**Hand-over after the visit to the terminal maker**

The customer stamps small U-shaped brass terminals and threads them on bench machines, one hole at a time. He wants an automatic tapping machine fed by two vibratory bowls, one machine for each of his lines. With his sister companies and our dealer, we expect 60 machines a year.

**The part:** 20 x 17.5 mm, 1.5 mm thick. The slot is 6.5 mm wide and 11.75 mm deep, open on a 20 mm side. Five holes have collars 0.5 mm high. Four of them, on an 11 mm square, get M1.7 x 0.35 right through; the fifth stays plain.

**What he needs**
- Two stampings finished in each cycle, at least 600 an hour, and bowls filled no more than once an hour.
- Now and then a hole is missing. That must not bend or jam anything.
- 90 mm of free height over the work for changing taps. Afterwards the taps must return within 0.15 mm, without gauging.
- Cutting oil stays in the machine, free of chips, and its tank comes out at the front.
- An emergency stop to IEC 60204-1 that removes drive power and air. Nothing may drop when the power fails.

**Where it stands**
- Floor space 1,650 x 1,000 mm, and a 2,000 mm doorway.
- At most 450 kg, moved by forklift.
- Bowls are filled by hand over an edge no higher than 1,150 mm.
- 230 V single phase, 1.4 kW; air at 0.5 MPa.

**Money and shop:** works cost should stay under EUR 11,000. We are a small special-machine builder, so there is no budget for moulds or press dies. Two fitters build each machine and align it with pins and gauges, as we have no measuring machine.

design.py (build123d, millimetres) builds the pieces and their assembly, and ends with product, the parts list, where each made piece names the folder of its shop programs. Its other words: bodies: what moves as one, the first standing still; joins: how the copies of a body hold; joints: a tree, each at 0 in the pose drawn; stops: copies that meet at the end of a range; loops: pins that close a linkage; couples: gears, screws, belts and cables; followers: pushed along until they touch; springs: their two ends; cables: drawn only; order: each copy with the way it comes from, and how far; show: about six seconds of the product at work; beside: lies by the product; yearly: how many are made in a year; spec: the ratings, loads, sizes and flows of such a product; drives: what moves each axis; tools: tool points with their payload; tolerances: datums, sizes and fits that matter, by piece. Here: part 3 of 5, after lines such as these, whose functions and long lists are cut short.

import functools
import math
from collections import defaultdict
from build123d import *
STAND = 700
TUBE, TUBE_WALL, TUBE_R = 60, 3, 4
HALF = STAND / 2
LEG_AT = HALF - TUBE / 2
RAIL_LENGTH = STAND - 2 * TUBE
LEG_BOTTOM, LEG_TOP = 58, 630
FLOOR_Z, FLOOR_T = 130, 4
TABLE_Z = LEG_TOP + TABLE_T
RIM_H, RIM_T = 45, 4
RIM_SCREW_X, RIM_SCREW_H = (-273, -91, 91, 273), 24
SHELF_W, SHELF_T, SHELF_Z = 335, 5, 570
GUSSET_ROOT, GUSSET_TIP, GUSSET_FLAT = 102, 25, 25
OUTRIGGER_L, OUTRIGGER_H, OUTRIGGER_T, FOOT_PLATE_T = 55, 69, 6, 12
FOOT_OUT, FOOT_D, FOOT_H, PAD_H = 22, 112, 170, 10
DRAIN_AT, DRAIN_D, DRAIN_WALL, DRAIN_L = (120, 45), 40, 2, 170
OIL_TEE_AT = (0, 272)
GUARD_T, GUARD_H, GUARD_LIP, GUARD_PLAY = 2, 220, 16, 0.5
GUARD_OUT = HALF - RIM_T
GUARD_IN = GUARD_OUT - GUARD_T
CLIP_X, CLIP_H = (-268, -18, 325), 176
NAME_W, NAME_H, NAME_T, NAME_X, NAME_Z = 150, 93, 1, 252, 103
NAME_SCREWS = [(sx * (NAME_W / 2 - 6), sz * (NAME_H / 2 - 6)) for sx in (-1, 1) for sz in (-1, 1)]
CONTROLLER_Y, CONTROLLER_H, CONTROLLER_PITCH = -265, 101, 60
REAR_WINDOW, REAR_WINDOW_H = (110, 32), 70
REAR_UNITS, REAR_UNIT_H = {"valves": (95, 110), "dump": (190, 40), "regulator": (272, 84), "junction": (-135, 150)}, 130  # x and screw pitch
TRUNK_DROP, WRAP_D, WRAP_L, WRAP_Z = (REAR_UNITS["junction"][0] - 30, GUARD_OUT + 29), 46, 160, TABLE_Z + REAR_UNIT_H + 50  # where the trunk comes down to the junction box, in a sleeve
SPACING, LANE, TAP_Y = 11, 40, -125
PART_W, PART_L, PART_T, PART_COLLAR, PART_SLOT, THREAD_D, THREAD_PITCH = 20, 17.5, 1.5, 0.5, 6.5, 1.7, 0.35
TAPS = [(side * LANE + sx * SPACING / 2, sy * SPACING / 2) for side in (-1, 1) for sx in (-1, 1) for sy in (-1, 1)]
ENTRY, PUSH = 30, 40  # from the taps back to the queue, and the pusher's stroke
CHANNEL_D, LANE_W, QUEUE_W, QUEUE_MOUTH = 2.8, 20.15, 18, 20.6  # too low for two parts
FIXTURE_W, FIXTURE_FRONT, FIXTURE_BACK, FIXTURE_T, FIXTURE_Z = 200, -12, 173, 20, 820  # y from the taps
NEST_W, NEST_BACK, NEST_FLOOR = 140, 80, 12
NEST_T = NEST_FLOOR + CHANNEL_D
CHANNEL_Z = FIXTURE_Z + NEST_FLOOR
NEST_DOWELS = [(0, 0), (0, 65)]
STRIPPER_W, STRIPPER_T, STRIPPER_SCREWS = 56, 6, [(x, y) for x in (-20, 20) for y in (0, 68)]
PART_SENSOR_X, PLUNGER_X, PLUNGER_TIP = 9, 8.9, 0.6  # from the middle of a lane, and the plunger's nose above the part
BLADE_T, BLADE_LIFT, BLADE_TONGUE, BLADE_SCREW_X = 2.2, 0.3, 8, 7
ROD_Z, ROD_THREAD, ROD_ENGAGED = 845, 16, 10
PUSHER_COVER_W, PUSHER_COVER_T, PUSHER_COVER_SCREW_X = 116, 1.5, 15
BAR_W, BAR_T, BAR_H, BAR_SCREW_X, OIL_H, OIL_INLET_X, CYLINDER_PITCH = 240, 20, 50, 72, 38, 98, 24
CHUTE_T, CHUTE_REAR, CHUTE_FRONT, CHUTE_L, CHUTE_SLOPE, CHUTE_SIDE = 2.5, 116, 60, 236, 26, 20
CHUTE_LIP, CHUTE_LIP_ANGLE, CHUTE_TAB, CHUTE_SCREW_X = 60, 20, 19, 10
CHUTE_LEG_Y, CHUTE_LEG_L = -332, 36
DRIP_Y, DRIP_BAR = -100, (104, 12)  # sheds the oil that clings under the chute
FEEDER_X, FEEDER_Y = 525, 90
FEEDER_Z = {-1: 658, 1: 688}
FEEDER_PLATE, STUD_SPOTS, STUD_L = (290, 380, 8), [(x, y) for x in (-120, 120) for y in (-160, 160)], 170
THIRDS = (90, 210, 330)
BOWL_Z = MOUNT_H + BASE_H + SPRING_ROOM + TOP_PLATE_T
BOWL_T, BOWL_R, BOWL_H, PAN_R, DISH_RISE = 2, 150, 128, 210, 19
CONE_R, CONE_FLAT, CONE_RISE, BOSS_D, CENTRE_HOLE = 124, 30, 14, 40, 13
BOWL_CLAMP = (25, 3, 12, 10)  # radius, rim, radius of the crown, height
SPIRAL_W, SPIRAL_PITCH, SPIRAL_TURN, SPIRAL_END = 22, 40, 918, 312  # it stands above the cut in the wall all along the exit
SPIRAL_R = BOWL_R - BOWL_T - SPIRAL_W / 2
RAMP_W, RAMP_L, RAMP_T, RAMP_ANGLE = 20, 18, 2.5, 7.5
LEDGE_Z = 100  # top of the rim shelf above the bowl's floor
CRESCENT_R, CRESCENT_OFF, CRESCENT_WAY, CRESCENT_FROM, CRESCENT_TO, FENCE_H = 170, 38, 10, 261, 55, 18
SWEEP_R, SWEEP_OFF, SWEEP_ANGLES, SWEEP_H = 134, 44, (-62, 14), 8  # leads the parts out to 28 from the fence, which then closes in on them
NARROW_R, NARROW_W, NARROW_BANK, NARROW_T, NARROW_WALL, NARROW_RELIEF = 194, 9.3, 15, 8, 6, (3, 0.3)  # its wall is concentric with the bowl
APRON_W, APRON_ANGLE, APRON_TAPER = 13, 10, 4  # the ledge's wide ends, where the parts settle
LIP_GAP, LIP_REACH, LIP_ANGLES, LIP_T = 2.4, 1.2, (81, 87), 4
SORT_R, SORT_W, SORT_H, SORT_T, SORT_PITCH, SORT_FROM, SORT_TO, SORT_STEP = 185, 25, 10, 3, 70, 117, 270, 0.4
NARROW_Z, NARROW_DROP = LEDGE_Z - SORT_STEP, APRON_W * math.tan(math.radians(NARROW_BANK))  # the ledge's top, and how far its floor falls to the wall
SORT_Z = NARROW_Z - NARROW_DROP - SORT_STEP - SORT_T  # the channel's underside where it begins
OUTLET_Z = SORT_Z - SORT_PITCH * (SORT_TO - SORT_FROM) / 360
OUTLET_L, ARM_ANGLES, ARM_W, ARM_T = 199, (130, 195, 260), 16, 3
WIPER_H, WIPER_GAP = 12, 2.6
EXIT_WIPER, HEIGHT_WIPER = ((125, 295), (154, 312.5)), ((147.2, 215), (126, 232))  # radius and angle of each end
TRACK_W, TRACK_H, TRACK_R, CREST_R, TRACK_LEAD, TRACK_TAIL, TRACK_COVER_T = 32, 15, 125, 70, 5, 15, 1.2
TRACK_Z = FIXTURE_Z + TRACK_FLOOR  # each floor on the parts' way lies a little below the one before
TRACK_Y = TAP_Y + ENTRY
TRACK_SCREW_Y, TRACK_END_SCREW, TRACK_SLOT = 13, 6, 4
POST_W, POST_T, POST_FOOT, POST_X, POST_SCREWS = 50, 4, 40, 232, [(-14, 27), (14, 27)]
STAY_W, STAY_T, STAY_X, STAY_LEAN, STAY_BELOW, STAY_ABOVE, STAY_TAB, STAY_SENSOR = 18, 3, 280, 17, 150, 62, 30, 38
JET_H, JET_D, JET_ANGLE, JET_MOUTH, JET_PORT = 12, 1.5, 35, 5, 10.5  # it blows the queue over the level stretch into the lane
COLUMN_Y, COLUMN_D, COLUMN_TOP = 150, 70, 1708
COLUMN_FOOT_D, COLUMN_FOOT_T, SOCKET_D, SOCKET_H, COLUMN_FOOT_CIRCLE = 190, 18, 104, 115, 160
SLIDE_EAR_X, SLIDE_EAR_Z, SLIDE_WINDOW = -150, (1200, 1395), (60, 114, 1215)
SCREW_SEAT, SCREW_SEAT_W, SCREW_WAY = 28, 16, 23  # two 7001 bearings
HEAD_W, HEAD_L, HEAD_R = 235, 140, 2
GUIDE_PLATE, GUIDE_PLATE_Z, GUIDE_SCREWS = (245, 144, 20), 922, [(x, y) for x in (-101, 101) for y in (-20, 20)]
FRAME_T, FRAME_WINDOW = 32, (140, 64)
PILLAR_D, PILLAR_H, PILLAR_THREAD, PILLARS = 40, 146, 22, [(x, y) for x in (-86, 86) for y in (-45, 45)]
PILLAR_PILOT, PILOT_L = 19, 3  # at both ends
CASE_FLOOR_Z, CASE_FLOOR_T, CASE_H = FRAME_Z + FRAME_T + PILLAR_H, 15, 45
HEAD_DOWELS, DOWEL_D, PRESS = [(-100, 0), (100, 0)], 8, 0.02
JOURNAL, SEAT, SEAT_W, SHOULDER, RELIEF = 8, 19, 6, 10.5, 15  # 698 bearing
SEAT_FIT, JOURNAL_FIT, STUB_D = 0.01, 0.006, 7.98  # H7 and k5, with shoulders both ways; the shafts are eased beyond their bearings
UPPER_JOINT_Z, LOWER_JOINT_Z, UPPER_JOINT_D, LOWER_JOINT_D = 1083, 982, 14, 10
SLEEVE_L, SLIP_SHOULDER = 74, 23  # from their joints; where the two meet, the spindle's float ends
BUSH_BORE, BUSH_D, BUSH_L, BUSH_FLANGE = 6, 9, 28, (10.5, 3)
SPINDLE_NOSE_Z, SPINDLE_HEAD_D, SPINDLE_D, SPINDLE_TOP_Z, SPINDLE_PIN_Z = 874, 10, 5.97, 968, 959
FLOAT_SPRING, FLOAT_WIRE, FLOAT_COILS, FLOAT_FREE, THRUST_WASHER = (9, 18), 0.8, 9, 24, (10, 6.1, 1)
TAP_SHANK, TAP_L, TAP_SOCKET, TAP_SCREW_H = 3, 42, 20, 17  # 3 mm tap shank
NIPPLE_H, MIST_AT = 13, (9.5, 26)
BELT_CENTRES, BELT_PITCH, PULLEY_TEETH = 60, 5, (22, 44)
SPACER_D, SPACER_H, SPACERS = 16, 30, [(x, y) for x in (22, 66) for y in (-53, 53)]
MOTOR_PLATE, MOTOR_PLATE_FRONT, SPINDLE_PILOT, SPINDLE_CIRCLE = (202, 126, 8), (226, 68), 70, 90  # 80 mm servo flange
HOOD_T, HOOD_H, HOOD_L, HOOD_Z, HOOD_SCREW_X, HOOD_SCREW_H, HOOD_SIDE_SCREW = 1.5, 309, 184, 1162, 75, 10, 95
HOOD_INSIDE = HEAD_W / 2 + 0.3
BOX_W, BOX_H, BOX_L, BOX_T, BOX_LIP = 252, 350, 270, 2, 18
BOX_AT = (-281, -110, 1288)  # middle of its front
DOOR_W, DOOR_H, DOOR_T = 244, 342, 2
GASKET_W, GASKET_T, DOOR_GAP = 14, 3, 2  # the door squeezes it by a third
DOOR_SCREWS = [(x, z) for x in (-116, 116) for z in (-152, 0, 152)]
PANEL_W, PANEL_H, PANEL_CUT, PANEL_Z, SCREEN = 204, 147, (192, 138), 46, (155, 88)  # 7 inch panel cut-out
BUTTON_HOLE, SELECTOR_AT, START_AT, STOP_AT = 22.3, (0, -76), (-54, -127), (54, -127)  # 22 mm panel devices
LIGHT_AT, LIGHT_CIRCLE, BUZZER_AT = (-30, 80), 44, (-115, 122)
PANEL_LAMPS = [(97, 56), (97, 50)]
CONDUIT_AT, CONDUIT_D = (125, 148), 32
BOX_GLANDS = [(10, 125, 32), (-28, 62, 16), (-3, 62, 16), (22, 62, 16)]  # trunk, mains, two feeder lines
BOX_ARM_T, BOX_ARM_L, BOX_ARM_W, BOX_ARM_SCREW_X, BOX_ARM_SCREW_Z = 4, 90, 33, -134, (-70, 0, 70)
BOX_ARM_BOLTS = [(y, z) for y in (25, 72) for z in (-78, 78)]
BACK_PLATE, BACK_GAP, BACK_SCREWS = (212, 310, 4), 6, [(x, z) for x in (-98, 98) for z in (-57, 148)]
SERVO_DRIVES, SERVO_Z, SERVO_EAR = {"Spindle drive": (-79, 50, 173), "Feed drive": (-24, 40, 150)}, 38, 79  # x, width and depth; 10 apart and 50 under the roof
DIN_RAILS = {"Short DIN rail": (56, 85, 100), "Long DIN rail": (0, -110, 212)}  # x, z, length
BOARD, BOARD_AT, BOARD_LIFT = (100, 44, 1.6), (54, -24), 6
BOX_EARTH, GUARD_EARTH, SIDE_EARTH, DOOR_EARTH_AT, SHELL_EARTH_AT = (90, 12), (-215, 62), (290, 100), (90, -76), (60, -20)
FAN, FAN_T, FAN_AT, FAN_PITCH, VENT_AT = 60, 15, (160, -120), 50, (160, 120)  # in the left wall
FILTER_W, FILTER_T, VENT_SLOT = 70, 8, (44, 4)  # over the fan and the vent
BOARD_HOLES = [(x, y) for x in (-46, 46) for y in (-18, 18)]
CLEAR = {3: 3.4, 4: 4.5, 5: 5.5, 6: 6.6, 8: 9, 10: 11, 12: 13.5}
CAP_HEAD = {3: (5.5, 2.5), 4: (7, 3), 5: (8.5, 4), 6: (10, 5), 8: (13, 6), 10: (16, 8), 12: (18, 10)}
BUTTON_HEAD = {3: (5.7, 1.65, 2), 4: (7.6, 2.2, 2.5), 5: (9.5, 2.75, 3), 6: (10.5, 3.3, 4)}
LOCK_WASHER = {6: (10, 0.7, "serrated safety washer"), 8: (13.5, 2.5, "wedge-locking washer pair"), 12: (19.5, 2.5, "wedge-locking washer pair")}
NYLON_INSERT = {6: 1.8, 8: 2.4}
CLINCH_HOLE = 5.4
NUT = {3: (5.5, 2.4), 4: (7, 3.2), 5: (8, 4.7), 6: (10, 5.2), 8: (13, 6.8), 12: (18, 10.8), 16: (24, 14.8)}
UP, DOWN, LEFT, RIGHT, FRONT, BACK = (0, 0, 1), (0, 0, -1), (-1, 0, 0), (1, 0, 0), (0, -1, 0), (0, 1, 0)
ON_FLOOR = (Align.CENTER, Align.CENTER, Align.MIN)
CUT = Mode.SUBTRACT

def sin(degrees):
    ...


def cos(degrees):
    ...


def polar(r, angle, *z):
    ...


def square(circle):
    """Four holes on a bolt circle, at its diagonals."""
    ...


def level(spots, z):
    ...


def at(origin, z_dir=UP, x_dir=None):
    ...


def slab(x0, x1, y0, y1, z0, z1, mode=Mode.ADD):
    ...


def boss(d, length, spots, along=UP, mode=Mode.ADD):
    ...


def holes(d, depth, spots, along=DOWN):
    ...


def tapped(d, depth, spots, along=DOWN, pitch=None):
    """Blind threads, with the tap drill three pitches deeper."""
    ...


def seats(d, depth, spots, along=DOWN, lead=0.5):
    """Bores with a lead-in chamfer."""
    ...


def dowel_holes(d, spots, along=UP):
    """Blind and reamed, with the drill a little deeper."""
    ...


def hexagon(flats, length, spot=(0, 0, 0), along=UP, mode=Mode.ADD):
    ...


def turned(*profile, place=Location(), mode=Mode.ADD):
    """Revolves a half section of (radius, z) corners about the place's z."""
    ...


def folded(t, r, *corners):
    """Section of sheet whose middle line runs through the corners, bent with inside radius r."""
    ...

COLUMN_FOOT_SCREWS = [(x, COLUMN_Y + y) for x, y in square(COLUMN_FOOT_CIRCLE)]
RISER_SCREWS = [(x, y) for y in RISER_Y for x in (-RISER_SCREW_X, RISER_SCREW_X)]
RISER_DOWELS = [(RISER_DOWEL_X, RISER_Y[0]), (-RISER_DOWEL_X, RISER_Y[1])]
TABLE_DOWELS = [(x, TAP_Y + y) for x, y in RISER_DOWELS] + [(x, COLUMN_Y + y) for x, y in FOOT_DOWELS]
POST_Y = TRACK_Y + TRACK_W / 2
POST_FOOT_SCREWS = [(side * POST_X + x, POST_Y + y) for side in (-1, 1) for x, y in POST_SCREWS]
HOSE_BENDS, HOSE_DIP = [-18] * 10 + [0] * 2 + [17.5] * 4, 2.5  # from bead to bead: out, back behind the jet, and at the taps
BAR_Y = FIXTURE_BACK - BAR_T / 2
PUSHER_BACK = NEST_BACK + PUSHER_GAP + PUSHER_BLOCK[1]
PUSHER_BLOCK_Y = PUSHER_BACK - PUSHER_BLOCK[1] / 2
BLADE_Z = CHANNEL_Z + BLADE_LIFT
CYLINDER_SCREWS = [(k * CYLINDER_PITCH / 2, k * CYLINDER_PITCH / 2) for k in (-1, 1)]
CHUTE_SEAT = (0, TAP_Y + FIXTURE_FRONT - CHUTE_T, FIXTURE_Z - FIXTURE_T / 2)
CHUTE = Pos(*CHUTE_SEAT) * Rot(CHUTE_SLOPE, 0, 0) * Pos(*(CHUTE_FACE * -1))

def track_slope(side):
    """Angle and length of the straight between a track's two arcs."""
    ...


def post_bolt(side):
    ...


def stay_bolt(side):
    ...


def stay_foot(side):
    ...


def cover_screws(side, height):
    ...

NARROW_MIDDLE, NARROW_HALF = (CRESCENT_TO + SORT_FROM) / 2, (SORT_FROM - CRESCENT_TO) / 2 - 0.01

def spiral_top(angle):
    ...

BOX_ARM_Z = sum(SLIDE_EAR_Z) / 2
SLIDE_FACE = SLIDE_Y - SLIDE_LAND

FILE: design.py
def make_motor_plate():
    """It fills the cover from cheek to cheek, and so guards the belt under it."""
    with BuildPart() as part:
        w, length, t = MOTOR_PLATE
        with BuildSketch():
            RectangleRounded(w, length, 4)
            with Locations((0, (MOTOR_PLATE_FRONT[1] - length) / 2)):
                RectangleRounded(*MOTOR_PLATE_FRONT, 4)
            with Locations(*SPACERS):
                SlotCenterToCenter(5, CLEAR[6] + 0.4, mode=CUT)  # to tension the belt
        extrude(amount=t)
        seats(SPINDLE_PILOT, t, [(BELT_CENTRES, 0, t)])
        holes(5, t, [(BELT_CENTRES + x, y, t) for x, y in square(SPINDLE_CIRCLE)])
    return part.part


def make_pillar():
    with BuildPart() as part:
        Cylinder(PILLAR_D / 2, PILLAR_H, align=ON_FLOOR)
        for z, way in ((0, DOWN), (PILLAR_H, UP)):
            boss(PILLAR_PILOT - PRESS, PILOT_L, [(0, 0, z)], way)
        rims = part.edges().filter_by(GeomType.CIRCLE)
        chamfer([*rims.group_by(SortBy.RADIUS)[-1], *rims.sort_by(Axis.Z)[::len(rims) - 1]], 0.5)
        for z, way in ((-PILOT_L, UP), (PILLAR_H + PILOT_L, DOWN)):
            tapped(8, PILLAR_THREAD + PILOT_L, [(0, 0, z)], way)
    return part.part


FRAME_COUNTERBORE = (15, 9)


def make_spindle_frame():
    with BuildPart() as part:
        with BuildSketch():
            RectangleRounded(HEAD_W, HEAD_L, HEAD_R)
            RectangleRounded(*FRAME_WINDOW, 10, mode=CUT)
        extrude(amount=FRAME_T)
        holes(CLEAR[8], FRAME_T, level(PILLARS, 0), UP)
        holes(*FRAME_COUNTERBORE, level(PILLARS, 0), UP)
        seats(PILLAR_PILOT + SEAT_FIT, PILOT_L + 0.5, level(PILLARS, FRAME_T))
        tapped(10, 21, level(GUIDE_SCREWS, 0), UP)
        dowel_holes(DOWEL_D - PRESS, level(HEAD_DOWELS, 0))
        holes(6, 7, [(HEAD_W / 2, *MIST_AT)], LEFT)
        holes(5, (HEAD_W - FRAME_WINDOW[0]) / 2, [(HEAD_W / 2, *MIST_AT)], LEFT)  # oil mist for the joints and bushes
    return part.part


def make_mist_valve():
    with BuildPart() as part:
        turned((0, -5), (3, -5), (3, 0), (6, 0), (6, 6), (9, 7), (9, 24), (5, 26), (5, 32), (0, 32))
        boss(11, 24, [(0, 0, 14)], FRONT)
        turned((0, 0), (8, 0), (8, 22), (10, 24), (10, 30), (3, 32), (3, 44), (0, 44), place=at((0, 0, 15), BACK))
    return part.part


def make_guide_plate():
    with BuildPart() as part:
        Box(*GUIDE_PLATE, align=ON_FLOOR)
        seats(BUSH_D, GUIDE_PLATE[2], level(TAPS, 0), UP, 0.3)
        holes(CLEAR[10], GUIDE_PLATE[2], level(GUIDE_SCREWS, 0), UP)
        holes(DOWEL_D + PRESS, GUIDE_PLATE[2], level(HEAD_DOWELS, 0), UP)
    return part.part


def make_spindle_bush():
    """Its flange lies under z = 0; above it, it is knurled to hold in the laminate."""
    with BuildPart() as part:
        r, (flange, t) = BUSH_D / 2 + PRESS, BUSH_FLANGE
        turned((BUSH_BORE / 2, -t), (flange / 2, -t), (flange / 2, 0), (r, 0), (r, BUSH_L - 0.6), (r - 0.3, BUSH_L), (BUSH_BORE / 2, BUSH_L))
    return part.part


SPINDLE_HEAD_L = GUIDE_PLATE_Z - BUSH_FLANGE[1] - THRUST_WASHER[2] - FLOAT_SPRING[1] - SPINDLE_NOSE_Z
SPINDLE_L = SPINDLE_TOP_Z - SPINDLE_NOSE_Z


def make_tap_spindle():
    with BuildPart() as part:
        head, r = SPINDLE_HEAD_D / 2, SPINDLE_D / 2
        turned((0, 0), (head - 1, 0), (head, 4), (head, SPINDLE_HEAD_L), (r, SPINDLE_HEAD_L), (r, SPINDLE_L - 0.4), (r - 0.4, SPINDLE_L), (0, SPINDLE_L))
        holes(TAP_SHANK, TAP_SOCKET + 1, [(0, 0, 0)], UP)
        holes(TAP_SHANK - 0.2, TAP_SOCKET + 2, [(0, 0, 0)], UP)
        holes(3, head, [(0, -head, TAP_SCREW_H)], BACK)
        holes(2, 2 * head, [(0, -head, SPINDLE_PIN_Z - SPINDLE_NOSE_Z)], BACK)
    return part.part


def make_float_spring():
    d, length = FLOAT_SPRING
    return sleeve(d, d - 2 * FLOAT_WIRE, length)


def make_thrust_washer():
    return sleeve(*THRUST_WASHER)


def make_tap():
    with BuildPart() as part:
        r = THREAD_D / 2
        turned((0, 0), (r - 0.3, 0), (r, 1), (r, 11), (TAP_SHANK / 2, 14), (TAP_SHANK / 2, TAP_L), (0, TAP_L))
        with PolarLocations(r + 0.1, 3):
            Cylinder(0.5, 9, align=ON_FLOOR, mode=CUT)  # flutes
        with Locations((0, 0, TAP_L - 6)), PolarLocations(1.75, 4):
            Box(1, 3, 6, align=ON_FLOOR, mode=CUT)  # driving square
    return part.part


def fork(d, length):
    """The yoke of a universal joint about its centre: pin holes on x, hub along +z."""
    boss(d, length + 0.3 * d, [(0, 0, -0.3 * d)])
    slab(-0.28 * d, 0.28 * d, -d, d, -d, 0.5 * d, CUT)
    for k in (-1, 1):
        slab(-d, d, k * 0.22 * d, k * d, -d, 0.5 * d, CUT)
    holes(0.25 * d + 0.04, 2 * d, [(-d, 0, 0)], RIGHT)


def joint_cross(d):
    with BuildPart() as part:
        Box(0.55 * d, 0.55 * d, 0.36 * d)
        boss(0.25 * d, 0.94 * d, [(-0.47 * d, 0, 0)], RIGHT)
        boss(0.25 * d, 0.94 * d, [(0, -0.47 * d, 0)], BACK)
    return part.part


def make_upper_cross():
    return joint_cross(UPPER_JOINT_D)


def make_lower_cross():
    return joint_cross(LOWER_JOINT_D)


UPPER_HUB, UPPER_SCREW_H = CASE_FLOOR_Z - 0.5 - UPPER_JOINT_Z, 26
LOWER_HUB = LOWER_JOINT_Z - GUIDE_PLATE_Z - BUSH_L


def make_upper_yoke():
    with BuildPart() as part:
        fork(UPPER_JOINT_D, UPPER_HUB)
        turned((0, 12), (7, 12), (10, 15), (10, UPPER_HUB), (0, UPPER_HUB))
        seats(JOURNAL, 18, [(0, 0, UPPER_HUB)])
        holes(4, 10, [(0, 0, UPPER_SCREW_H)], RIGHT)
    return part.part


def make_shaft_sleeve():
    with BuildPart() as part:
        fork(UPPER_JOINT_D, SLEEVE_L)
        slab(-2.52, 2.52, -2.52, 2.52, 20, SLEEVE_L, CUT)
    return part.part


def make_slip_shaft():
    with BuildPart() as part:
        fork(LOWER_JOINT_D, 11)
        boss(7, SLIP_SHOULDER - 11, [(0, 0, 11)])
        slab(-2.5, 2.5, -2.5, 2.5, SLIP_SHOULDER, 66)
    return part.part


def make_lower_yoke():
    with BuildPart() as part:
        fork(LOWER_JOINT_D, LOWER_HUB)
        seats(BUSH_BORE, 18.5, [(0, 0, LOWER_HUB)], lead=0.3)
        holes(2, 12, [(-6, 0, LOWER_JOINT_Z - SPINDLE_PIN_Z)], RIGHT)
    return part.part


def make_head_cover():
    """Its front's inside lies on y = 0, its lower edge on z = 0."""
    with BuildPart() as part:
        m, bend, inside = HOOD_T / 2, 2 * HOOD_T, HOOD_INSIDE
        x, top = inside + m, HOOD_H - m
        sides = folded(HOOD_T, HOOD_T, (-x, HOOD_L), (-x, -m), (x, -m), (x, HOOD_L))
        extrude(sides, HOOD_H - bend - 1, dir=UP)
        extrude(Plane.YZ * folded(HOOD_T, HOOD_T, (-m, HOOD_H / 2), (-m, top), (HOOD_L, top)), inside - HOOD_T - 1, both=True)
        slab(-inside - HOOD_T, inside + HOOD_T, bend + 1, HOOD_L, HOOD_H - HOOD_T, HOOD_H)
        for k in (-1, 1):
            slab(k * inside, k * (inside + HOOD_T), bend + 1, HOOD_L, HOOD_H / 2, HOOD_H - HOOD_T - 0.3)
            holes(CLEAR[4], HOOD_T, [(k * HOOD_SCREW_X, 0, HOOD_SCREW_H)], FRONT)
            holes(CLEAR[4], HOOD_T, [(k * inside, HOOD_SIDE_SCREW, HOOD_SCREW_H)], (k, 0, 0))
    return part.part


# ---------------------------------------------------------------- control box; from the middle of its front

BOX_SIDE = BOX_AT[0] + BOX_W / 2
BOX_BOLTS = [(SLIDE_FACE - y - BOX_AT[1], BOX_ARM_Z + z - BOX_AT[2]) for y, z in BOX_ARM_BOLTS]
BACK_Y = BOX_L - BOX_T - BACK_GAP - BACK_PLATE[2]
SERVO_SCREWS = [(x, SERVO_Z + k * SERVO_EAR) for x, *_ in SERVO_DRIVES.values() for k in (-1, 1)]
DIN_SCREWS = [(x + k * (length / 2 - 15), z) for x, z, length in DIN_RAILS.values() for k in (-1, 1)]
BOARD_SCREWS = [(BOARD_AT[0] + x, BOARD_AT[1] + z) for x, z in BOARD_HOLES]
FAN_SCREWS = [(j * FAN_PITCH / 2, k * FAN_PITCH / 2) for j in (-1, 1) for k in (-1, 1)]
LIGHT_SCREWS = [polar(LIGHT_CIRCLE / 2, a) for a in THIRDS]


def vent_slots(mode=Mode.ADD):
    with GridLocations(0, 7, 1, 6):
        SlotOverall(*VENT_SLOT, mode=mode)


def box_wall(side, *onward):
    """A side wall from its lip at the door to the back."""
    m = BOX_T / 2
    extrude(folded(BOX_T, BOX_T, (side * (BOX_W / 2 - BOX_LIP), m), (side * (BOX_W / 2 - m), m), *onward), BOX_H / 2 - BOX_T, both=True)
    holes(CLINCH_HOLE, BOX_T, [(x, 0, z) for x, z in DOOR_SCREWS if x * side > 0], BACK)


def make_box_side():
    """The right wall is welded on: a box that is deeper than wide would strike the brake's ram."""
    with BuildPart() as part:
        box_wall(1, ((BOX_W - BOX_T) / 2, BOX_L))
        holes(CLEAR[6], BOX_T, [(BOX_W / 2, y, z) for y, z in BOX_BOLTS], LEFT)
        holes(CONDUIT_D + 0.5, BOX_T, [(BOX_W / 2, *CONDUIT_AT)], LEFT)
    return part.part


def make_box_shell():
    with BuildPart() as part:
        back = BOX_L - BOX_T / 2
        box_wall(-1, ((BOX_T - BOX_W) / 2, back), (BOX_W / 2 - BOX_T, back))
        holes(CLEAR[5], BOX_T, [(x, BOX_L, z) for x, z in BACK_SCREWS], FRONT)
        with BuildSketch(Plane.YZ.offset(-BOX_W / 2)):
            with Locations(VENT_AT, FAN_AT):
                vent_slots()
                with Locations(*FAN_SCREWS):
                    Circle(CLEAR[4] / 2)
        extrude(amount=BOX_T, mode=CUT)
    return part.part


def box_end():
    """Lies on z = 0, with a lip that hangs down at its front; the slits beside the lip are welded shut with the seams."""
    m, opening = BOX_T / 2, BOX_W / 2 - BOX_LIP
    extrude(Plane.YZ * folded(BOX_T, BOX_T, (m, BOX_T - BOX_LIP), (m, m), (BOX_L, m)), opening - 0.5, both=True)
    slab(-BOX_W / 2, BOX_W / 2, 3 * BOX_T, BOX_L, 0, BOX_T)
    for k in (-1, 1):
        slab(k * (opening + 0.4), k * BOX_W / 2, 0, BOX_L, 0, BOX_T)


def make_box_roof():
    with BuildPart() as part:
        box_end()
        holes(CLEAR[4], BOX_T, [(LIGHT_AT[0] + x, LIGHT_AT[1] + y, BOX_T) for x, y in LIGHT_SCREWS])
        holes(14, BOX_T, [(*LIGHT_AT, BOX_T)])
    return part.part


def make_box_floor():
    with BuildPart() as part:
        box_end()
        for x, y, d in BOX_GLANDS:
            holes(d + 0.4, BOX_T, [(-x, y, BOX_T)])
    return part.part

def make_box_door():
    """Lies flat: x across, y up, its inside on z = 0."""
    with BuildPart() as part:
        with BuildSketch():
            RectangleRounded(DOOR_W, DOOR_H, 8)
            with Locations((0, PANEL_Z)):
                Rectangle(*PANEL_CUT, mode=CUT)
        extrude(amount=DOOR_T)
        holes(BUTTON_HOLE, DOOR_T, level([SELECTOR_AT, START_AT, STOP_AT], DOOR_T))
        holes(CLEAR[4], DOOR_T, level(DOOR_SCREWS, DOOR_T))
    return part.part


def make_door_gasket():
    """Lies on the door's inside, z = 0."""
    with BuildPart() as part:
        with BuildSketch():
            RectangleRounded(DOOR_W, DOOR_H, 8)
            RectangleRounded(DOOR_W - 2 * GASKET_W, DOOR_H - 2 * GASKET_W, 2, mode=CUT)
        extrude(amount=-GASKET_T)
        holes(CLEAR[4], GASKET_T, level(DOOR_SCREWS, 0))
    return part.part


def make_air_filter():
    with BuildPart() as part:
        with BuildSketch():
            RectangleRounded(FILTER_W, FILTER_W, 4)
            vent_slots(CUT)
        extrude(amount=FILTER_T)
        holes(CLEAR[4], FILTER_T, level(FAN_SCREWS, FILTER_T))
    return part.part


def make_box_arm():
    """Its outer corner stands on the z axis."""
    with BuildPart() as part:
        m = BOX_ARM_T / 2
        extrude(folded(BOX_ARM_T, BOX_ARM_T, (m, -BOX_ARM_L), (m, -m), (BOX_ARM_W, -m)), (SLIDE_EAR_Z[1] - SLIDE_EAR_Z[0]) / 2, both=True)
        holes(CLEAR[6], BOX_ARM_T, [(BOX_ARM_SCREW_X - BOX_SIDE, 0, z) for z in BOX_ARM_SCREW_Z], FRONT)
        holes(CLEAR[6], BOX_ARM_T, [(0, -y, z) for y, z in BOX_ARM_BOLTS], RIGHT)
    return part.part


def make_back_plate():
    """Lies flat: x across, y up, its face on z = 0."""
    with BuildPart() as part:
        w, h, t = BACK_PLATE
        with BuildSketch():
            RectangleRounded(w, h, 4)
        extrude(amount=-t)
        holes(CLEAR[5], t, level(BACK_SCREWS, 0))
        holes(4, t, level(SERVO_SCREWS + DIN_SCREWS + [BOX_EARTH], 0))
        holes(3, t, level(BOARD_SCREWS, 0))
    return part.part


def sleeve(d, bore, length):
    with BuildPart() as part:
        Cylinder(d / 2, length, align=ON_FLOOR)
        Hole(bore / 2)
    return part.part


def make_plate_spacer():
    return sleeve(10, 5.3, BACK_GAP)


def make_board_spacer():
    return sleeve(6, 3.2, BOARD_LIFT)


def make_interface_board():
    with BuildPart() as part:
        Box(*BOARD, align=ON_FLOOR)
        holes(3.2, BOARD[2], level(BOARD_HOLES, BOARD[2]))
    return part.part


def servo_drive(width, depth):
    # Catalogue sizes, 170 high; more than 50 is left in front for the plugs
    with BuildPart() as part:
        front = depth - 10
        slab(-width / 2, width / 2, -SERVO_EAR - 6, SERVO_EAR + 6, 0, 3)
        slab(-width / 2, width / 2, 8 - SERVO_EAR, SERVO_EAR - 8, 3, front)
        with Locations(*[(width / 2 - 4, 0, z) for z in range(14, 70, 10)]):
            Box(8, 2 * SERVO_EAR, 5, mode=CUT)  # heat sink
        slab(-16, -4, -52, 10, front, depth)
        slab(2, 14, -52, -25, front, depth)
        slab(2, 14, -15, 30, front, depth)
        holes(CLEAR[4], 3, [(0, k * SERVO_EAR, 3) for k in (-1, 1)])
    return part.part


def make_spindle_drive():
    return servo_drive(*SERVO_DRIVES["Spindle drive"][1:])


def make_feed_drive():
    return servo_drive(*SERVO_DRIVES["Feed drive"][1:])


def din_rail(length):
    """Top-hat rail, 35 x 7.5."""
    with BuildPart() as part:
        slab(-length / 2, length / 2, -13.5, 13.5, 0, 7.5)
        slab(-length / 2, length / 2, -17.5, 17.5, 6.5, 7.5)
        slab(-length / 2, length / 2, -12.5, 12.5, 1, 7.5, CUT)
        holes(CLEAR[4], 1, [(k * (length / 2 - 15), 0, 1) for k in (-1, 1)])
    return part.part


def make_short_din_rail():
    return din_rail(DIN_RAILS["Short DIN rail"][2])


def make_long_din_rail():
    return din_rail(DIN_RAILS["Long DIN rail"][2])


# Name: rail, x, width, height, depth, terminals in a row
DIN_UNITS = {
    "Power supply": ("Short DIN rail", 23, 32, 110, 100, 4),
    "Safety relay": ("Short DIN rail", 53, 22.5, 98, 105, 4),
    "Contactor": ("Short DIN rail", 85, 36, 76, 86, 4),
    "Breaker": ("Long DIN rail", -87, 36, 82, 72, 2),
    "Fuse block": ("Long DIN rail", -51, 33, 72, 56, 4),
    "PLC": ("Long DIN rail", 3, 70, 90, 60, 12),
    "Relay block": ("Long DIN rail", 48, 13, 88, 76, 2),
    "Terminal strip": ("Long DIN rail", 81, 48, 56, 46, 8),
}


def din_unit(name):
    with BuildPart() as part:
        w, h, depth, poles = DIN_UNITS[name][2:]
        slab(-w / 2, w / 2, -h / 2, h / 2, 4, depth - 12)
        slab(-w / 2, w / 2, 14 - h / 2, h / 2 - 14, depth - 12, depth)
        slab(-w / 2, w / 2, -17.5, 17.5, 6.5, 7.5, CUT)
        slab(-w / 2, w / 2, -17, 17, 4, 6.5, CUT)
        holes(4, 3, [((k + 0.5 - poles / 2) * w / poles, row * (h / 2 - 7), depth - 12) for k in range(poles) for row in (-1, 1)])
    return part.part


def make_power_supply():
    return din_unit("Power supply")


def make_safety_relay():
    return din_unit("Safety relay")


def make_contactor():
    return din_unit("Contactor")


def make_breaker():
    return din_unit("Breaker")


def make_fuse_block():
    return din_unit("Fuse block")


def make_relay_block():
    return din_unit("Relay block")


def make_plc():
    return din_unit("PLC")


def make_terminal_strip():
    return din_unit("Terminal strip")


PANEL_CLIPS = [(x, k * (PANEL_CUT[1] / 2 - 0.5)) for x in (-60, 60) for k in (-1, 1)]


def make_touch_panel():
    with BuildPart() as part:
        with BuildSketch():
            RectangleRounded(PANEL_W, PANEL_H, 3)
        extrude(amount=6)
        chamfer(part.edges().group_by(Axis.Z)[-1], 1.5)
        with Locations((0, 6, 4)):
            Box(*SCREEN, 2, align=ON_FLOOR, mode=CUT)
        slab(0.5 - PANEL_CUT[0] / 2, PANEL_CUT[0] / 2 - 0.5, 0.5 - PANEL_CUT[1] / 2, PANEL_CUT[1] / 2 - 0.5, -30, 0)
        holes(2.5, 1, level(PANEL_LAMPS, 6))
        with Locations(*level(PANEL_CLIPS, -12)):
            Box(10, 8, 4, mode=CUT)
    return part.part


def make_touch_screen():
    with BuildPart() as part:
        with Locations((0, 6, 4)):
            Box(*SCREEN, 1, align=ON_FLOOR)
    return part.part


def make_panel_clip():
    with BuildPart() as part:
        slab(-5, 5, -4, 9, -14, -10)
        boss(4, 18 - DOOR_T, [(0, 5, -18)])
    return part.part


def panel_device(bezel, height):
    """The bezel, threaded barrel and contact block of a 22 mm panel device."""
    turned((0, -42), (9.5, -42), (9.5, -14), (11, -14), (11, 0), (bezel / 2, 0), (bezel / 2, height - 2), (bezel / 2 - 2, height), (0, height))


def make_selector():
    with BuildPart() as part:
        panel_device(29, 10)
        with BuildSketch(Plane.XY.offset(10)):
            SlotOverall(26, 8, rotation=135)
        extrude(amount=14)
    return part.part


def make_start_button():
    with BuildPart() as part:
        panel_device(30, 10)
    return part.part


def make_start_cap():
    with BuildPart() as part:
        turned((0, 10), (11, 10), (11, 12), (9, 13), (0, 13))
    return part.part


def make_stop_button():
    with BuildPart() as part:
        panel_device(29, 10)
        turned((0, 10), (10, 10), (10, 16), (20, 18), (20, 25), (16, 29), (8, 31), (0, 31))
    return part.part


def ring_nut(d, flats, high=5):
    with BuildPart() as part:
        hexagon(flats, high)
        Hole(d / 2)
    return part.part


def make_part_sensor_nut():
    return ring_nut(5, 8, 2.5)


def make_jam_nut():
    return ring_nut(6, 10, 3)


def make_home_sensor_nut():
    return ring_nut(8, 13, 4)


def make_button_nut():
    return ring_nut(22, 27)


def make_gland_nut():
    return ring_nut(16, 20)


def make_large_gland_nut():
    return ring_nut(32, 38)


def make_cable_gland():
    with BuildPart() as part:
        turned((0, -8), (8, -8), (8, 5.5), (10.5, 5.5), (10.5, 20), (7.5, 25), (0, 25))
        hexagon(19, 3.5)
        Hole(4.6)
    return part.part


def make_trunk_connector():
    with BuildPart() as part:
        turned((0, -8), (16, -8), (16, 0), (13, 0), (13, 41), (0, 41))
        hexagon(36, 4)
        with Locations((0, 0, 41)):
            Sphere(13.5)
        boss(26.5, 30, [(0, 0, 41)], RIGHT)
    return part.part


def make_trunk_wrap():
    with BuildPart() as part:
        turned((17, 0), (20, 0), (20, 45), (WRAP_D / 2, 70), (WRAP_D / 2, WRAP_L - 12), (15, WRAP_L), (11, WRAP_L), (11, 12), (17, 12))
    return part.part


def make_motor_conduit():
    with BuildPart() as part:
        r = CONDUIT_D / 2
        ribs = [corner for z in range(22, 60, 5) for corner in ((r - 0.5, z), (17.25, z + 1), (17.25, z + 2.5), (r - 0.5, z + 3.5))]
        turned((r - 2, -9), (r, -9), (r, 0), (r + 5, 0), (r + 5, 20), (r - 0.5, 20), *ribs, (r - 0.5, 62), (r - 2, 62))
    return part.part


LIGHT_TIERS = (141, 185, 239)  # tops of the body, the green and the red lens


def make_tower_light():
    with BuildPart() as part:
        turned((6, -5), (6.9, -5), (6.9, 0), (29, 0), (29, 4), (16, 5), (13, 24), (10, 26), (10, 78), (22, 84), (25, 88), (25, LIGHT_TIERS[0]), (0, LIGHT_TIERS[0]), (0, 70), (6, 70))
        angle, height = BUZZER_AT
        with Locations(at(polar(26, angle, height), polar(-1, angle, 0), UP)), HexLocations(1.3, 3, 3):
            Cylinder(0.8, 4, align=ON_FLOOR, mode=CUT)  # the buzzer sounds through these
        holes(9, 3, level(LIGHT_SCREWS, 6))
        holes(CLEAR[4], 3, level(LIGHT_SCREWS, 3))
    return part.part


def lens(z0, z1, crown):
    with BuildPart() as part:
        ribs = [corner for z in range(z0 + 3, z1 - 8, 6) for corner in ((25, z), (24.7, z + 2.5), (25, z + 5))]
        turned((0, z0), (25, z0), *ribs, (25, z1 - crown), (25 - crown, z1), (0, z1))
    return part.part


def make_green_lens():
    return lens(*LIGHT_TIERS[:2], 0.5)


def make_red_lens():
    return lens(*LIGHT_TIERS[1:], 3)


def make_fan():
    with BuildPart() as part:
        with BuildSketch():
            RectangleRounded(FAN, FAN, 4)
            Circle(FAN / 2 - 1.5, mode=CUT)
            Circle(12)
            with PolarLocations(20, 7):
                Rectangle(19, 2, rotation=15)
        extrude(amount=FAN_T)
        holes(4, FAN_T, level(FAN_SCREWS, FAN_T))
    return part.part


def earth_stud(shank=0):
    """The stud with its ring lug, toothed washer and nut."""
    with BuildPart() as part:
        turned((0, -shank), (2, -shank), (2, 10), (0, 10))
        boss(9, 2, [(0, 0, 0)])
        hexagon(7, 5, (0, 0, 2))
    return part.part


def make_earth_stud():
    return earth_stud()


def make_earth_screw():
    return earth_stud(5)


def make_mains_plug():
    with BuildPart() as part:
        turned((0, 0), (8, 0), (10, 25), (22, 35), (22, 85), (25, 85), (25, 95), (21, 95), (21, 130), (0, 130))
    return part.part


# ---------------------------------------------------------------- standard parts


def shank(d, length):
    tip = min(0.12 * d, 0.6)
    return (0, -length), (d / 2 - tip, -length), (d / 2, tip - length), (d / 2, 0)


def make_cap_screw(d, length):
    with BuildPart() as part:
        head, key = CAP_HEAD[d]
        turned(*shank(d, length), (head / 2, 0), (head / 2, 0.9 * d), (0.45 * head, d), (0, d))
        hexagon(key, 0.55 * d, (0, 0, d), DOWN, CUT)
    return part.part


def make_button_screw(d, length):
    with BuildPart() as part:
        head, high, key = BUTTON_HEAD[d]
        turned(*shank(d, length), (head / 2, 0), (head / 2, 0.15 * high), (0.45 * head, 0.4 * high), (0.62 * key, high), (0, high))
        hexagon(key, 0.6 * high, (0, 0, high), DOWN, CUT)
    return part.part


def make_set_screw(d, length):
    with BuildPart() as part:
        turned(*shank(d, length), (0, 0))
        hexagon(d / 2, 0.4 * d, (0, 0, 0), DOWN, CUT)
    return part.part


def make_nut(d):
    with BuildPart() as part:
        flats, high = NUT[d]
        hexagon(flats, high)
        turned((d / 2, 0), (flats / 2, 0), (0.6 * flats, 0.08 * flats), (0.6 * flats, high - 0.08 * flats), (flats / 2, high), (d / 2, high), mode=Mode.INTERSECT)
    return part.part


def make_lock_nut(d):
    with BuildPart() as part:
        flats, high = NUT[d]
        add(make_nut(d))
        turned((d / 2, high), (0.47 * flats, high), (0.4 * flats, high + NYLON_INSERT[d]), (d / 2, high + NYLON_INSERT[d]))
    return part.part


def make_clinch_nut():
    with BuildPart() as part:
        turned((2, -0.9), (CLINCH_HOLE / 2, -0.9), (CLINCH_HOLE / 2, 0), (3.95, 0), (3.95, 2), (2, 2))
    return part.part


def make_washer():
    return sleeve(20, 10.5, 2)


def make_slot_washer():
    return sleeve(12, 6.4, 1.6)


def make_lock_washer(d):
    outside, t, _ = LOCK_WASHER[d]
    return sleeve(outside, d + 0.6, t)


def make_bonded_seal():
    return sleeve(14, 8.7, 1)


def make_stud():
    with BuildPart() as part:
        turned(*shank(12, STUD_L), (0, 0))
    return part.part


def pin(d, length):
    with BuildPart() as part:
        Cylinder(d / 2, length, align=ON_FLOOR)
        chamfer(part.edges().filter_by(GeomType.CIRCLE), d / 10)
    return part.part


def make_dowel():
    return pin(DOWEL_D, 24)


def make_spring_pin():
    return pin(2, 10)


def make_gear_bearing_inner():
    with BuildPart() as part:
        add(sleeve(11.5, JOURNAL, SEAT_W))
        add(Pos(0, 0, SEAT_W / 2 - 1) * sleeve(15, JOURNAL, 2))
    return part.part


def make_gear_bearing_outer():
    with BuildPart() as part:
        add(sleeve(SEAT, 12, SEAT_W))
        holes(15.06, 2.06, [(0, 0, SEAT_W / 2 + 1.03)])
    return part.part


def make_screw_bearing_inner():
    return sleeve(17.1, 12, 8)


def make_screw_bearing_outer():
    return sleeve(SCREW_SEAT, 17.6, 8)


# ---------------------------------------------------------------- where each copy goes, in the order of assembly

PLACES, BODIES = defaultdict(list), defaultdict(list, frame=[])
JOINS, JOINTS, LOOPS, COUPLES, SPRINGS, STOPS, ORDER = [], [], [], [], [], [], []
BENCH = [ORDER]
SIDES = {-1: "left", 1: "right"}


def place(piece, places, body="frame"):
    names = [f"{piece}-{len(PLACES[piece]) + k + 1}" for k in range(len(places))]
    PLACES[piece] += places
    BODIES[body] += names
    return names


def step(names, way=UP, travel=40):
    BENCH[-1].append({"put": names, "from": [round(v, 5) for v in way], "travel": travel})
    return names


def by_way_of(*moves):
    """The last step's copies come round a corner."""
    last = BENCH[-1][-1]
    last["path"] = [[v * last["travel"] for v in last["from"]], *map(list, moves)]
    del last["from"], last["travel"]


def put(piece, places, way=UP, travel=40, body="frame"):
    return step(place(piece, places, body), way, travel)


def put1(piece, where, way=UP, travel=40, body="frame"):
    return put(piece, [where], way, travel, body)[0]


def screws(kind, d, length, spots, way=UP, body="frame"):
    """Screws that come in from `way`, their heads bearing on the spots."""
    return put(f"{kind} screw M{d}x{length}", [at(spot, way) for spot in spots], way, length + 2, body)


def locked_screws(d, length, spots, way, body="frame"):
    """Cap screws on lock washers, for what shakes."""
    put(f"Lock washer M{d}", [at(spot, way) for spot in spots], way, 5, body)
    return screws("Cap", d, length, [Vector(spot) + Vector(way) * LOCK_WASHER[d][1] for spot in spots], way, body)


def nuts(d, spots, way=UP, travel=20, body="frame", kind="Nut"):
    return put(f"{kind} M{d}", [at(spot, way) for spot in spots], way, travel, body)


def join(how, ones, others):
    JOINS.extend([a, b, how] for a in ([ones] if isinstance(ones, str) else ones) for b in ([others] if isinstance(others, str) else others))


def hinge(name, on, spot, axis=UP, **more):
    JOINTS.append({"name": name, "type": "hinge", "on": on, "moves": name, "at": list(spot), "axis": list(axis), **more})


def begin():
    """Starts a group that is built aside."""
    BENCH.append([])


def fit(name, way=UP, travel=40):
    """Ends the group and puts it in."""
    steps = BENCH.pop()
    BENCH[-1].append({"group": name, "steps": steps})
    step([f"@{name}"], way, travel)


def moved(where, spots):
    return [(where * Pos(*spot)).position for spot in spots]


def way_of(where, way=UP):
    return (where * Pos(*way)).position - where.position


def lay_stand():
    corners = [(sx, sy) for sx in (-1, 1) for sy in (-1, 1)]
    legs = dict(zip(corners, put("Leg", [Pos(sx * LEG_AT, sy * LEG_AT, LEG_BOTTOM) for sx, sy in corners])))
    for top in (FLOOR_Z, LEG_TOP):
        rails = []
        for k in (-1, 1):
            rails.append(put1("Rail", at((-RAIL_LENGTH / 2, k * LEG_AT, top - TUBE / 2), RIGHT, UP), (0, k, 0), 70))
            join("weld", rails[-1], [legs[-1, k], legs[1, k]])
            rails.append(put1("Rail", at((k * LEG_AT, -RAIL_LENGTH / 2, top - TUBE / 2), BACK, UP), (k, 0, 0), 70))
            join("weld", rails[-1], [legs[k, -1], legs[k, 1]])
        if top == FLOOR_Z:
            join("weld", put1("Floor sheet", Pos(0, 0, FLOOR_Z - FLOOR_T), UP, 10), rails)
    join("weld", rails[2], put1("Earth stud", at((GUARD_EARTH[0], HALF, LEG_TOP - TUBE / 2), BACK), BACK, 10))
    join("weld", put1("Rail", at((-RAIL_LENGTH / 2, COLUMN_Y, LEG_TOP - TUBE / 2), RIGHT, UP), UP, 70), rails[1::2])
    table = put1("Table", Pos(0, 0, LEG_TOP))
    join("weld", table, rails)
    join("weld", table, put1("Drain pipe", Pos(*DRAIN_AT, LEG_TOP - DRAIN_L), DOWN, 70))
    by_way_of((0, -STAND, 0))
    rims = [put1("Rim bar", Rot(0, 0, a) * Pos(0, -HALF, TABLE_Z), UP, 50) for a in (0, 90, 180, 270)]
    join("weld", table, rims)
    for k in range(4):
        join("weld", rims[k], rims[k - 1])
    for side in SIDES:
        out, under = (side, 0, 0), SHELF_Z - SHELF_T
        gussets = put("Shelf gusset", [at((side * HALF, k * (HALF - SHELF_T / 2), under), (0, -side, 0), out) for k in (-1, 1)], out)
        edge = put1("Shelf edge", at((side * (HALF + SHELF_W - SHELF_T / 2), 0, under - GUSSET_TIP / 2), RIGHT, BACK), out)
        shelf = put1("Shelf", at((side * HALF, 0, SHELF_Z - SHELF_T * (side > 0)), (0, 0, side), out), UP, 20)
        join("weld", gussets, [edge, shelf])
        join("weld", shelf, edge)
        for gusset, k in zip(gussets, (-1, 1)):
            join("weld", legs[side, k], [gusset, shelf])
            plate = put1("Foot plate", at((side * HALF, k * LEG_AT, LEG_BOTTOM), UP, out), out)
            cheeks = put("Foot cheek", [at((side * HALF, k * LEG_AT + j * (TUBE - OUTRIGGER_T) / 2, LEG_BOTTOM), (0, -side, 0), out) for j in (-1, 1)], out, 60)
            join("weld", [legs[side, k], plate], cheeks)
            join("weld", legs[side, k], plate)
    feet = [(sx * (HALF + FOOT_OUT), sy * LEG_AT) for sx, sy in corners]
    for spot in feet:
        begin()
        step(place("Levelling foot", [Pos(*spot)]) + place("Foot pad", [Pos(*spot)]))
        nuts(16, [(*spot, LEG_BOTTOM - NUT[16][1])], UP, 130)
        fit(f"foot {len(PLACES['Foot pad'])}", DOWN, 115)


def lay_column():
    join("press", "Table-1", put("Dowel", [Pos(*spot, LEG_TOP) for spot in TABLE_DOWELS], UP, 15))
    begin()
    foot = put1("Column foot", Pos(0, COLUMN_Y, TABLE_Z))
    join("press", foot, put1("Column", Pos(0, COLUMN_Y, TABLE_Z), UP, SOCKET_H + 2))  # shrunk in, the foot at 200 degrees
    fit("column")
    screws("Cap", 10, 30, level(COLUMN_FOOT_SCREWS, TABLE_Z + COLUMN_FOOT_T))
    put1("Oil tee", Pos(*OIL_TEE_AT, TABLE_Z))


def lay_station():
    top, roof = Pos(0, TAP_Y, FIXTURE_Z), FIXTURE_Z + NEST_T
    for x, y in RISER_DOWELS:
        riser = put1("Riser", at((0, TAP_Y + y, TABLE_Z), UP, (x, 0, 0)))
        join("press", riser, put1("Dowel", top * Pos(x, y, -FIXTURE_T - 12), UP, 15))
    put("Bonded seal", [at((x, TAP_Y + y, LEG_TOP), DOWN) for x, y in RISER_SCREWS], DOWN, 30)
    by_way_of((0, 0, -60), (0, -STAND, 0))
    screws("Cap", 8, 25, [(x, TAP_Y + y, LEG_TOP - 1) for x, y in RISER_SCREWS], DOWN)
    by_way_of((0, 0, -60), (0, -STAND, 0))
    begin()
    plate = put1("Fixture plate", top)
    join("press", plate, put("Dowel", [top * Pos(x, y, -11) for x, y in NEST_DOWELS], UP, 15))
    put1("Nest", top, UP, 20)
    for side, name in SIDES.items():
        lane, body = Pos(side * LANE, TAP_Y), f"{name} pusher"
        begin()
        put1("Pusher blade", lane * Pos(0, 0, BLADE_Z), body=body)
        put1("Pusher block", lane * Pos(0, PUSHER_BLOCK_Y, BLADE_Z + BLADE_T), body=body)
        screws("Cap", 4, 10, moved(lane, [(k * BLADE_SCREW_X, PUSHER_BLOCK_Y, BLADE_Z) for k in (-1, 1)]), DOWN, body)
        fit(f"{name} blade", UP, 10)
        put1("Stripper", lane * Pos(0, 0, roof))
        screws("Cap", 5, 30, moved(lane, level(STRIPPER_SCREWS, roof + STRIPPER_T)))
        for k in (-1, 1):
            step([name for piece in ("Ball plunger", "Plunger ball") for name in place(piece, [lane * Pos(k * PLUNGER_X, 0, CHANNEL_Z + PART_T)])], UP, 10)
        put1("Part sensor", lane * Pos(-side * PART_SENSOR_X, ENTRY, roof), UP, 10)
        put1("Part sensor nut", lane * Pos(-side * PART_SENSOR_X, ENTRY, roof + STRIPPER_T), UP, 20)
        JOINTS.append({"name": body, "type": "slide", "on": "frame", "moves": body, "at": [side * LANE, TAP_Y + FIXTURE_BACK, ROD_Z], "axis": BACK, "range": [0, PUSH]})
    begin()
    put1("Cylinder bar", top * Pos(0, BAR_Y))
    for side, name in SIDES.items():
        nose = at((side * LANE, TAP_Y + FIXTURE_BACK, ROD_Z), BACK, (-1, 0, 0))
        step(place("Pusher cylinder", [nose]) + place("Pusher rod", [nose], f"{name} pusher"), BACK, 85)
        screws("Cap", 5, 30, [(side * LANE - x, TAP_Y + FIXTURE_BACK - BAR_T, ROD_Z + z) for x, z in CYLINDER_SCREWS], FRONT)
        put1("Jam nut", at((side * LANE, TAP_Y + PUSHER_BACK, ROD_Z), BACK), FRONT, 15, f"{name} pusher")
        put1("Oil fitting", at((side * OIL_INLET_X, TAP_Y + FIXTURE_BACK, FIXTURE_Z + OIL_H), BACK), BACK, 10)
    fit("cylinders", BACK, 15)
    screws("Cap", 6, 60, [(k * BAR_SCREW_X, TAP_Y + BAR_Y, FIXTURE_Z + BAR_H) for k in (-1, 1)])
    put1("Pusher cover", top * Pos(0, 0, BAR_H), UP, BAR_H)
    screws("Button", 4, 8, moved(top, [(k * PUSHER_COVER_SCREW_X, BAR_Y, BAR_H + PUSHER_COVER_T) for k in (-1, 1)]))
    fit("station", UP, 20)
    screws("Cap", 8, 35, moved(top, level(RISER_SCREWS, 0)))
    begin()
    drip = CHUTE * at((0, DRIP_Y, -(CHUTE_T + DRIP_BAR[1]) / 2), FRONT, RIGHT)
    join("weld", put1("Chute", CHUTE), [put1("Chute leg", Pos(0, CHUTE_LEG_Y, TABLE_Z), DOWN), put1("Drip bar", drip, way_of(CHUTE, DOWN))])
    fit("chute", UP, 90)
    screws("Button", 4, 10, moved(Pos(*CHUTE_SEAT), [(k * CHUTE_SCREW_X, 0, 0) for k in (-1, 1)]), FRONT)


def lay_guard():
    walls = {"Left": 270, "Right": 90, "Rear": 180, "Front": 0}
    for name, angle in walls.items():
        wall = walls[name] = Rot(0, 0, angle) * Pos(0, -GUARD_OUT, TABLE_Z)
        out = way_of(wall, FRONT)
        begin()
        guard = put1(f"{name} guard", wall)
        if name == "Front":
            put1("Name plate", at((NAME_X, -GUARD_OUT, TABLE_Z + NAME_Z), FRONT, RIGHT), FRONT)
            screws("Button", 3, 6, [(NAME_X + x, -GUARD_OUT - NAME_T, TABLE_Z + NAME_Z + z) for x, z in NAME_SCREWS], FRONT)
            nuts(3, [(NAME_X + x, -GUARD_IN, TABLE_Z + NAME_Z + z) for x, z in NAME_SCREWS], BACK)
            put("Cable clip", [at((x, -GUARD_IN, TABLE_Z + CLIP_H), BACK, RIGHT) for x in CLIP_X], BACK)
            screws("Button", 4, 10, [(x, -GUARD_OUT, TABLE_Z + CLIP_H) for x in CLIP_X], FRONT)
        elif name == "Rear":
            join("snap", guard, put1("Window grommet", at((0, GUARD_OUT, TABLE_Z + REAR_WINDOW_H), FRONT, RIGHT), BACK, 10))
            join("weld", guard, put1("Earth stud", at((GUARD_EARTH[0], GUARD_OUT, TABLE_Z + GUARD_EARTH[1]), BACK), BACK, 10))
            for piece, (x, pitch) in zip(("Valve island", "Dump valve", "Filter regulator", "Junction box"), REAR_UNITS.values()):
                put1(piece, at((x, GUARD_OUT, TABLE_Z + REAR_UNIT_H), BACK, LEFT), BACK)
                screws("Button", 4, 10, [(x + k * pitch / 2, GUARD_OUT + 3, TABLE_Z + REAR_UNIT_H) for k in (-1, 1)], BACK)
                nuts(4, [(x + k * pitch / 2, GUARD_IN, TABLE_Z + REAR_UNIT_H) for k in (-1, 1)], FRONT)
        else:
            join("weld", guard, put1("Earth stud", at(out * GUARD_IN + Vector(0, SIDE_EARTH[0], TABLE_Z + SIDE_EARTH[1]), -out), -out, 20))
            unit = at(out * GUARD_OUT + Vector(0, CONTROLLER_Y, TABLE_Z + CONTROLLER_H), UP, out)
            step(place("Feeder controller", [unit]) + place("Controller plug", [unit]), out)
            screws("Button", 4, 8, moved(unit, [(-GUARD_T, 0, k * CONTROLLER_PITCH / 2) for k in (-1, 1)]), -out)
        fit(f"{name.lower()} guard", UP, 120)
        screws("Button", 5, 12, moved(wall, [(x, -RIM_T, RIM_SCREW_H) for x in RIM_SCREW_X]), out)
        nuts(5, moved(wall, [(x, GUARD_T, RIM_SCREW_H) for x in RIM_SCREW_X]), -out, 40)
        by_way_of((0, 0, GUARD_H + 40))


def lay_tracks():
    for side, name in SIDES.items():
        where, title, out = at((side * NEST_W / 2, TRACK_Y, TRACK_Z), (0, -side, 0), (side, 0, 0)), name.title(), (side, 0, 0)
        normal, top = way_of(where, polar(1, track_slope(side)[0] + 90, 0)), CHANNEL_D + TRACK_COVER_T
        put1(f"{title} track post", Pos(side * POST_X, POST_Y, TABLE_Z))
        screws("Cap", 6, 16, [(x, y, TABLE_Z + POST_T) for x, y in POST_FOOT_SCREWS if x * side > 0])
        put1(f"{title} track", where)
        put1(f"{title} track cover", where)
        screws("Button", 3, 6, moved(where, cover_screws(side, top)), normal)
        jet = at((side * NEST_W / 2, TRACK_Y, TRACK_Z + top), UP, out)
        put1("Jet block", jet, UP, 10)
        screws("Cap", 3, 35, moved(jet, [(TRACK_END_SCREW, k * TRACK_SCREW_Y, JET_H) for k in (-1, 1)]))
        put1("Jet valve", jet * Pos(JET_PORT, 0, JET_H) * Rot(0, 0, -90), UP, 10)
        (low, high), front = moved(where, [post_bolt(side), stay_bolt(side)]), Vector(0, -TRACK_W / 2, 0)
        sensor = high + front + Vector(-side * STAY_SENSOR * sin(STAY_LEAN), 0, STAY_SENSOR * cos(STAY_LEAN))
        put1(f"{title} stay", Pos(high + front), FRONT, 10)
        by_way_of((-side * 30, 0, 0), (0, 0, 250))
        screws("Cap", 4, 40, [low + front, high + front - Vector(0, STAY_T, 0)], FRONT)
        nuts(4, [low - front + Vector(0, POST_T, 0), high - front], BACK, 10)
        screws("Button", 5, 12, [Vector(stay_foot(side)) + Vector(out) * (STAY_T + GUARD_T)], out)
        nuts(5, [stay_foot(side)], (-side, 0, 0), 10)
        by_way_of((-side * 20, -30, 0), (0, 0, 250))
        put1("Queue sensor", Pos(sensor), BACK, 30)
        screws("Button", 4, 10, [sensor - Vector(0, STAY_T, 0)], FRONT)
        put1("Oil hose", at((side * BAR_W / 2, TAP_Y + BAR_Y, FIXTURE_Z + OIL_H), (0, 0, side), out) * Rot(side * HOSE_DIP, 0, 0), out, 10)


def handed(side, where, flip="y"):
    """A place in the left feeder, or its mirror image in the right one, for a piece that is symmetric in `flip`."""
    if side > 0:
        image = lambda v: Vector(-v.X, v.Y, v.Z)
        where = at(image(where.position), image(way_of(where)) * (-1 if flip == "z" else 1), image(way_of(where, RIGHT)) * (-1 if flip == "x" else 1))
    return Pos(side * FEEDER_X, FEEDER_Y, FEEDER_Z[side]) * where

def lay_bowl(side):
    name, body = SIDES[side].title(), f"{SIDES[side]} bowl"
    floor = Pos(0, 0, BOWL_Z + BOWL_T)
    here = lambda where=Location(), flip="y": handed(side, floor * where, flip)
    own = lambda piece, where=Location(), way=UP, travel=40: put1(f"{name} {piece}", here(where, "x"), way, travel, body)
    begin()
    dish = put1("Pan dish", here(), body=body)
    hub = put1("Bowl boss", here(), body=body)
    cone = put1("Bowl cone", here(Pos(0, 0, CONE_RISE) * Rot(180, 0, 0)), body=body)
    wall = own("bowl wall")
    start = Rot(0, 0, SPIRAL_END - SPIRAL_TURN)
    spiral = own("spiral", Pos(0, 0, BOWL_T / 2 + 0.02) * start, UP, BOWL_H + 2)
    join("weld", dish, [hub, cone, wall])
    join("weld", wall, spiral)
    ramp = here(start * Pos(SPIRAL_R, -RAMP_L - 0.05), "x")
    join("weld", dish, put1("Spiral ramp", ramp, UP, 20, body))
    by_way_of(way_of(ramp, (30 * side, 0, 0)), (0, 0, BOWL_H))
    pan = own("pan wall", travel=130)
    join("weld", dish, pan)
    lean = math.degrees(math.atan(SORT_PITCH / (2 * math.pi * SORT_R)))
    arms = put("Track arm", [here(Pos(0, 0, SORT_Z - 0.08 - SORT_PITCH * (a - SORT_FROM) / 360) * Rot(0, 0, a) * Rot(-lean, 0, 0)) for a in ARM_ANGLES], UP, 70, body)
    join("weld", wall, arms)
    sorter = own("sorting track", Pos(0, 0, SORT_Z) * Rot(0, 0, SORT_FROM), UP, 70)
    join("weld", sorter, arms)
    rail = put1("Outlet rail", here(at((0.05, -SORT_R, OUTLET_Z), RIGHT, BACK), "x"), UP, 70, body)
    join("weld", rail, [sorter, pan])
    arms = put("Track arm", [here(Pos(0, 0, NARROW_Z - NARROW_T) * Rot(0, 0, NARROW_MIDDLE + k * (NARROW_HALF - APRON_ANGLE / 2))) for k in (-1, 1)], UP, 70, body)
    ledge = put1("Sorting ledge", here(Pos(0, 0, NARROW_Z) * Rot(0, 0, NARROW_MIDDLE)), body=body)
    join("weld", arms, [wall, ledge])
    join("weld", ledge, put1("Ledge lip", here(Pos(0, 0, NARROW_Z - NARROW_DROP + LIP_GAP + LIP_T / 2), "z"), body=body))
    shelf = put1("Rim shelf", here(Pos(0, 0, LEDGE_Z - BOWL_T / 2), "z"), body=body)
    join("weld", shelf, [wall, ledge])
    join("weld", shelf, put1("Shelf guide", here(Pos(*polar(SWEEP_OFF, CRESCENT_WAY, LEDGE_Z + SWEEP_H / 2)), "z"), body=body))
    join("weld", shelf, put1("Rim fence", here(Pos(*polar(CRESCENT_OFF, CRESCENT_WAY, LEDGE_Z + FENCE_H / 2)), "z"), body=body))
    for piece, ends, gap, holder in (("Height wiper", HEIGHT_WIPER, WIPER_GAP, wall), ("Exit wiper", EXIT_WIPER, 0.1, spiral)):
        first, last = (Vector(*polar(*end, spiral_top(ends[0][1]) + gap)) for end in ends)
        join("weld", holder, put1(piece, here(at(first, (last - first).cross(Vector(UP)), last - first), "z"), body=body))
    fit(body, UP, 20)
    clamp_z = CONE_RISE + BOWL_T
    put1("Bowl clamp", here(Pos(0, 0, clamp_z)), UP, 20, body)
    locked_screws(12, 45, [here(Pos(0, 0, clamp_z + BOWL_CLAMP[3])).position], UP, body)
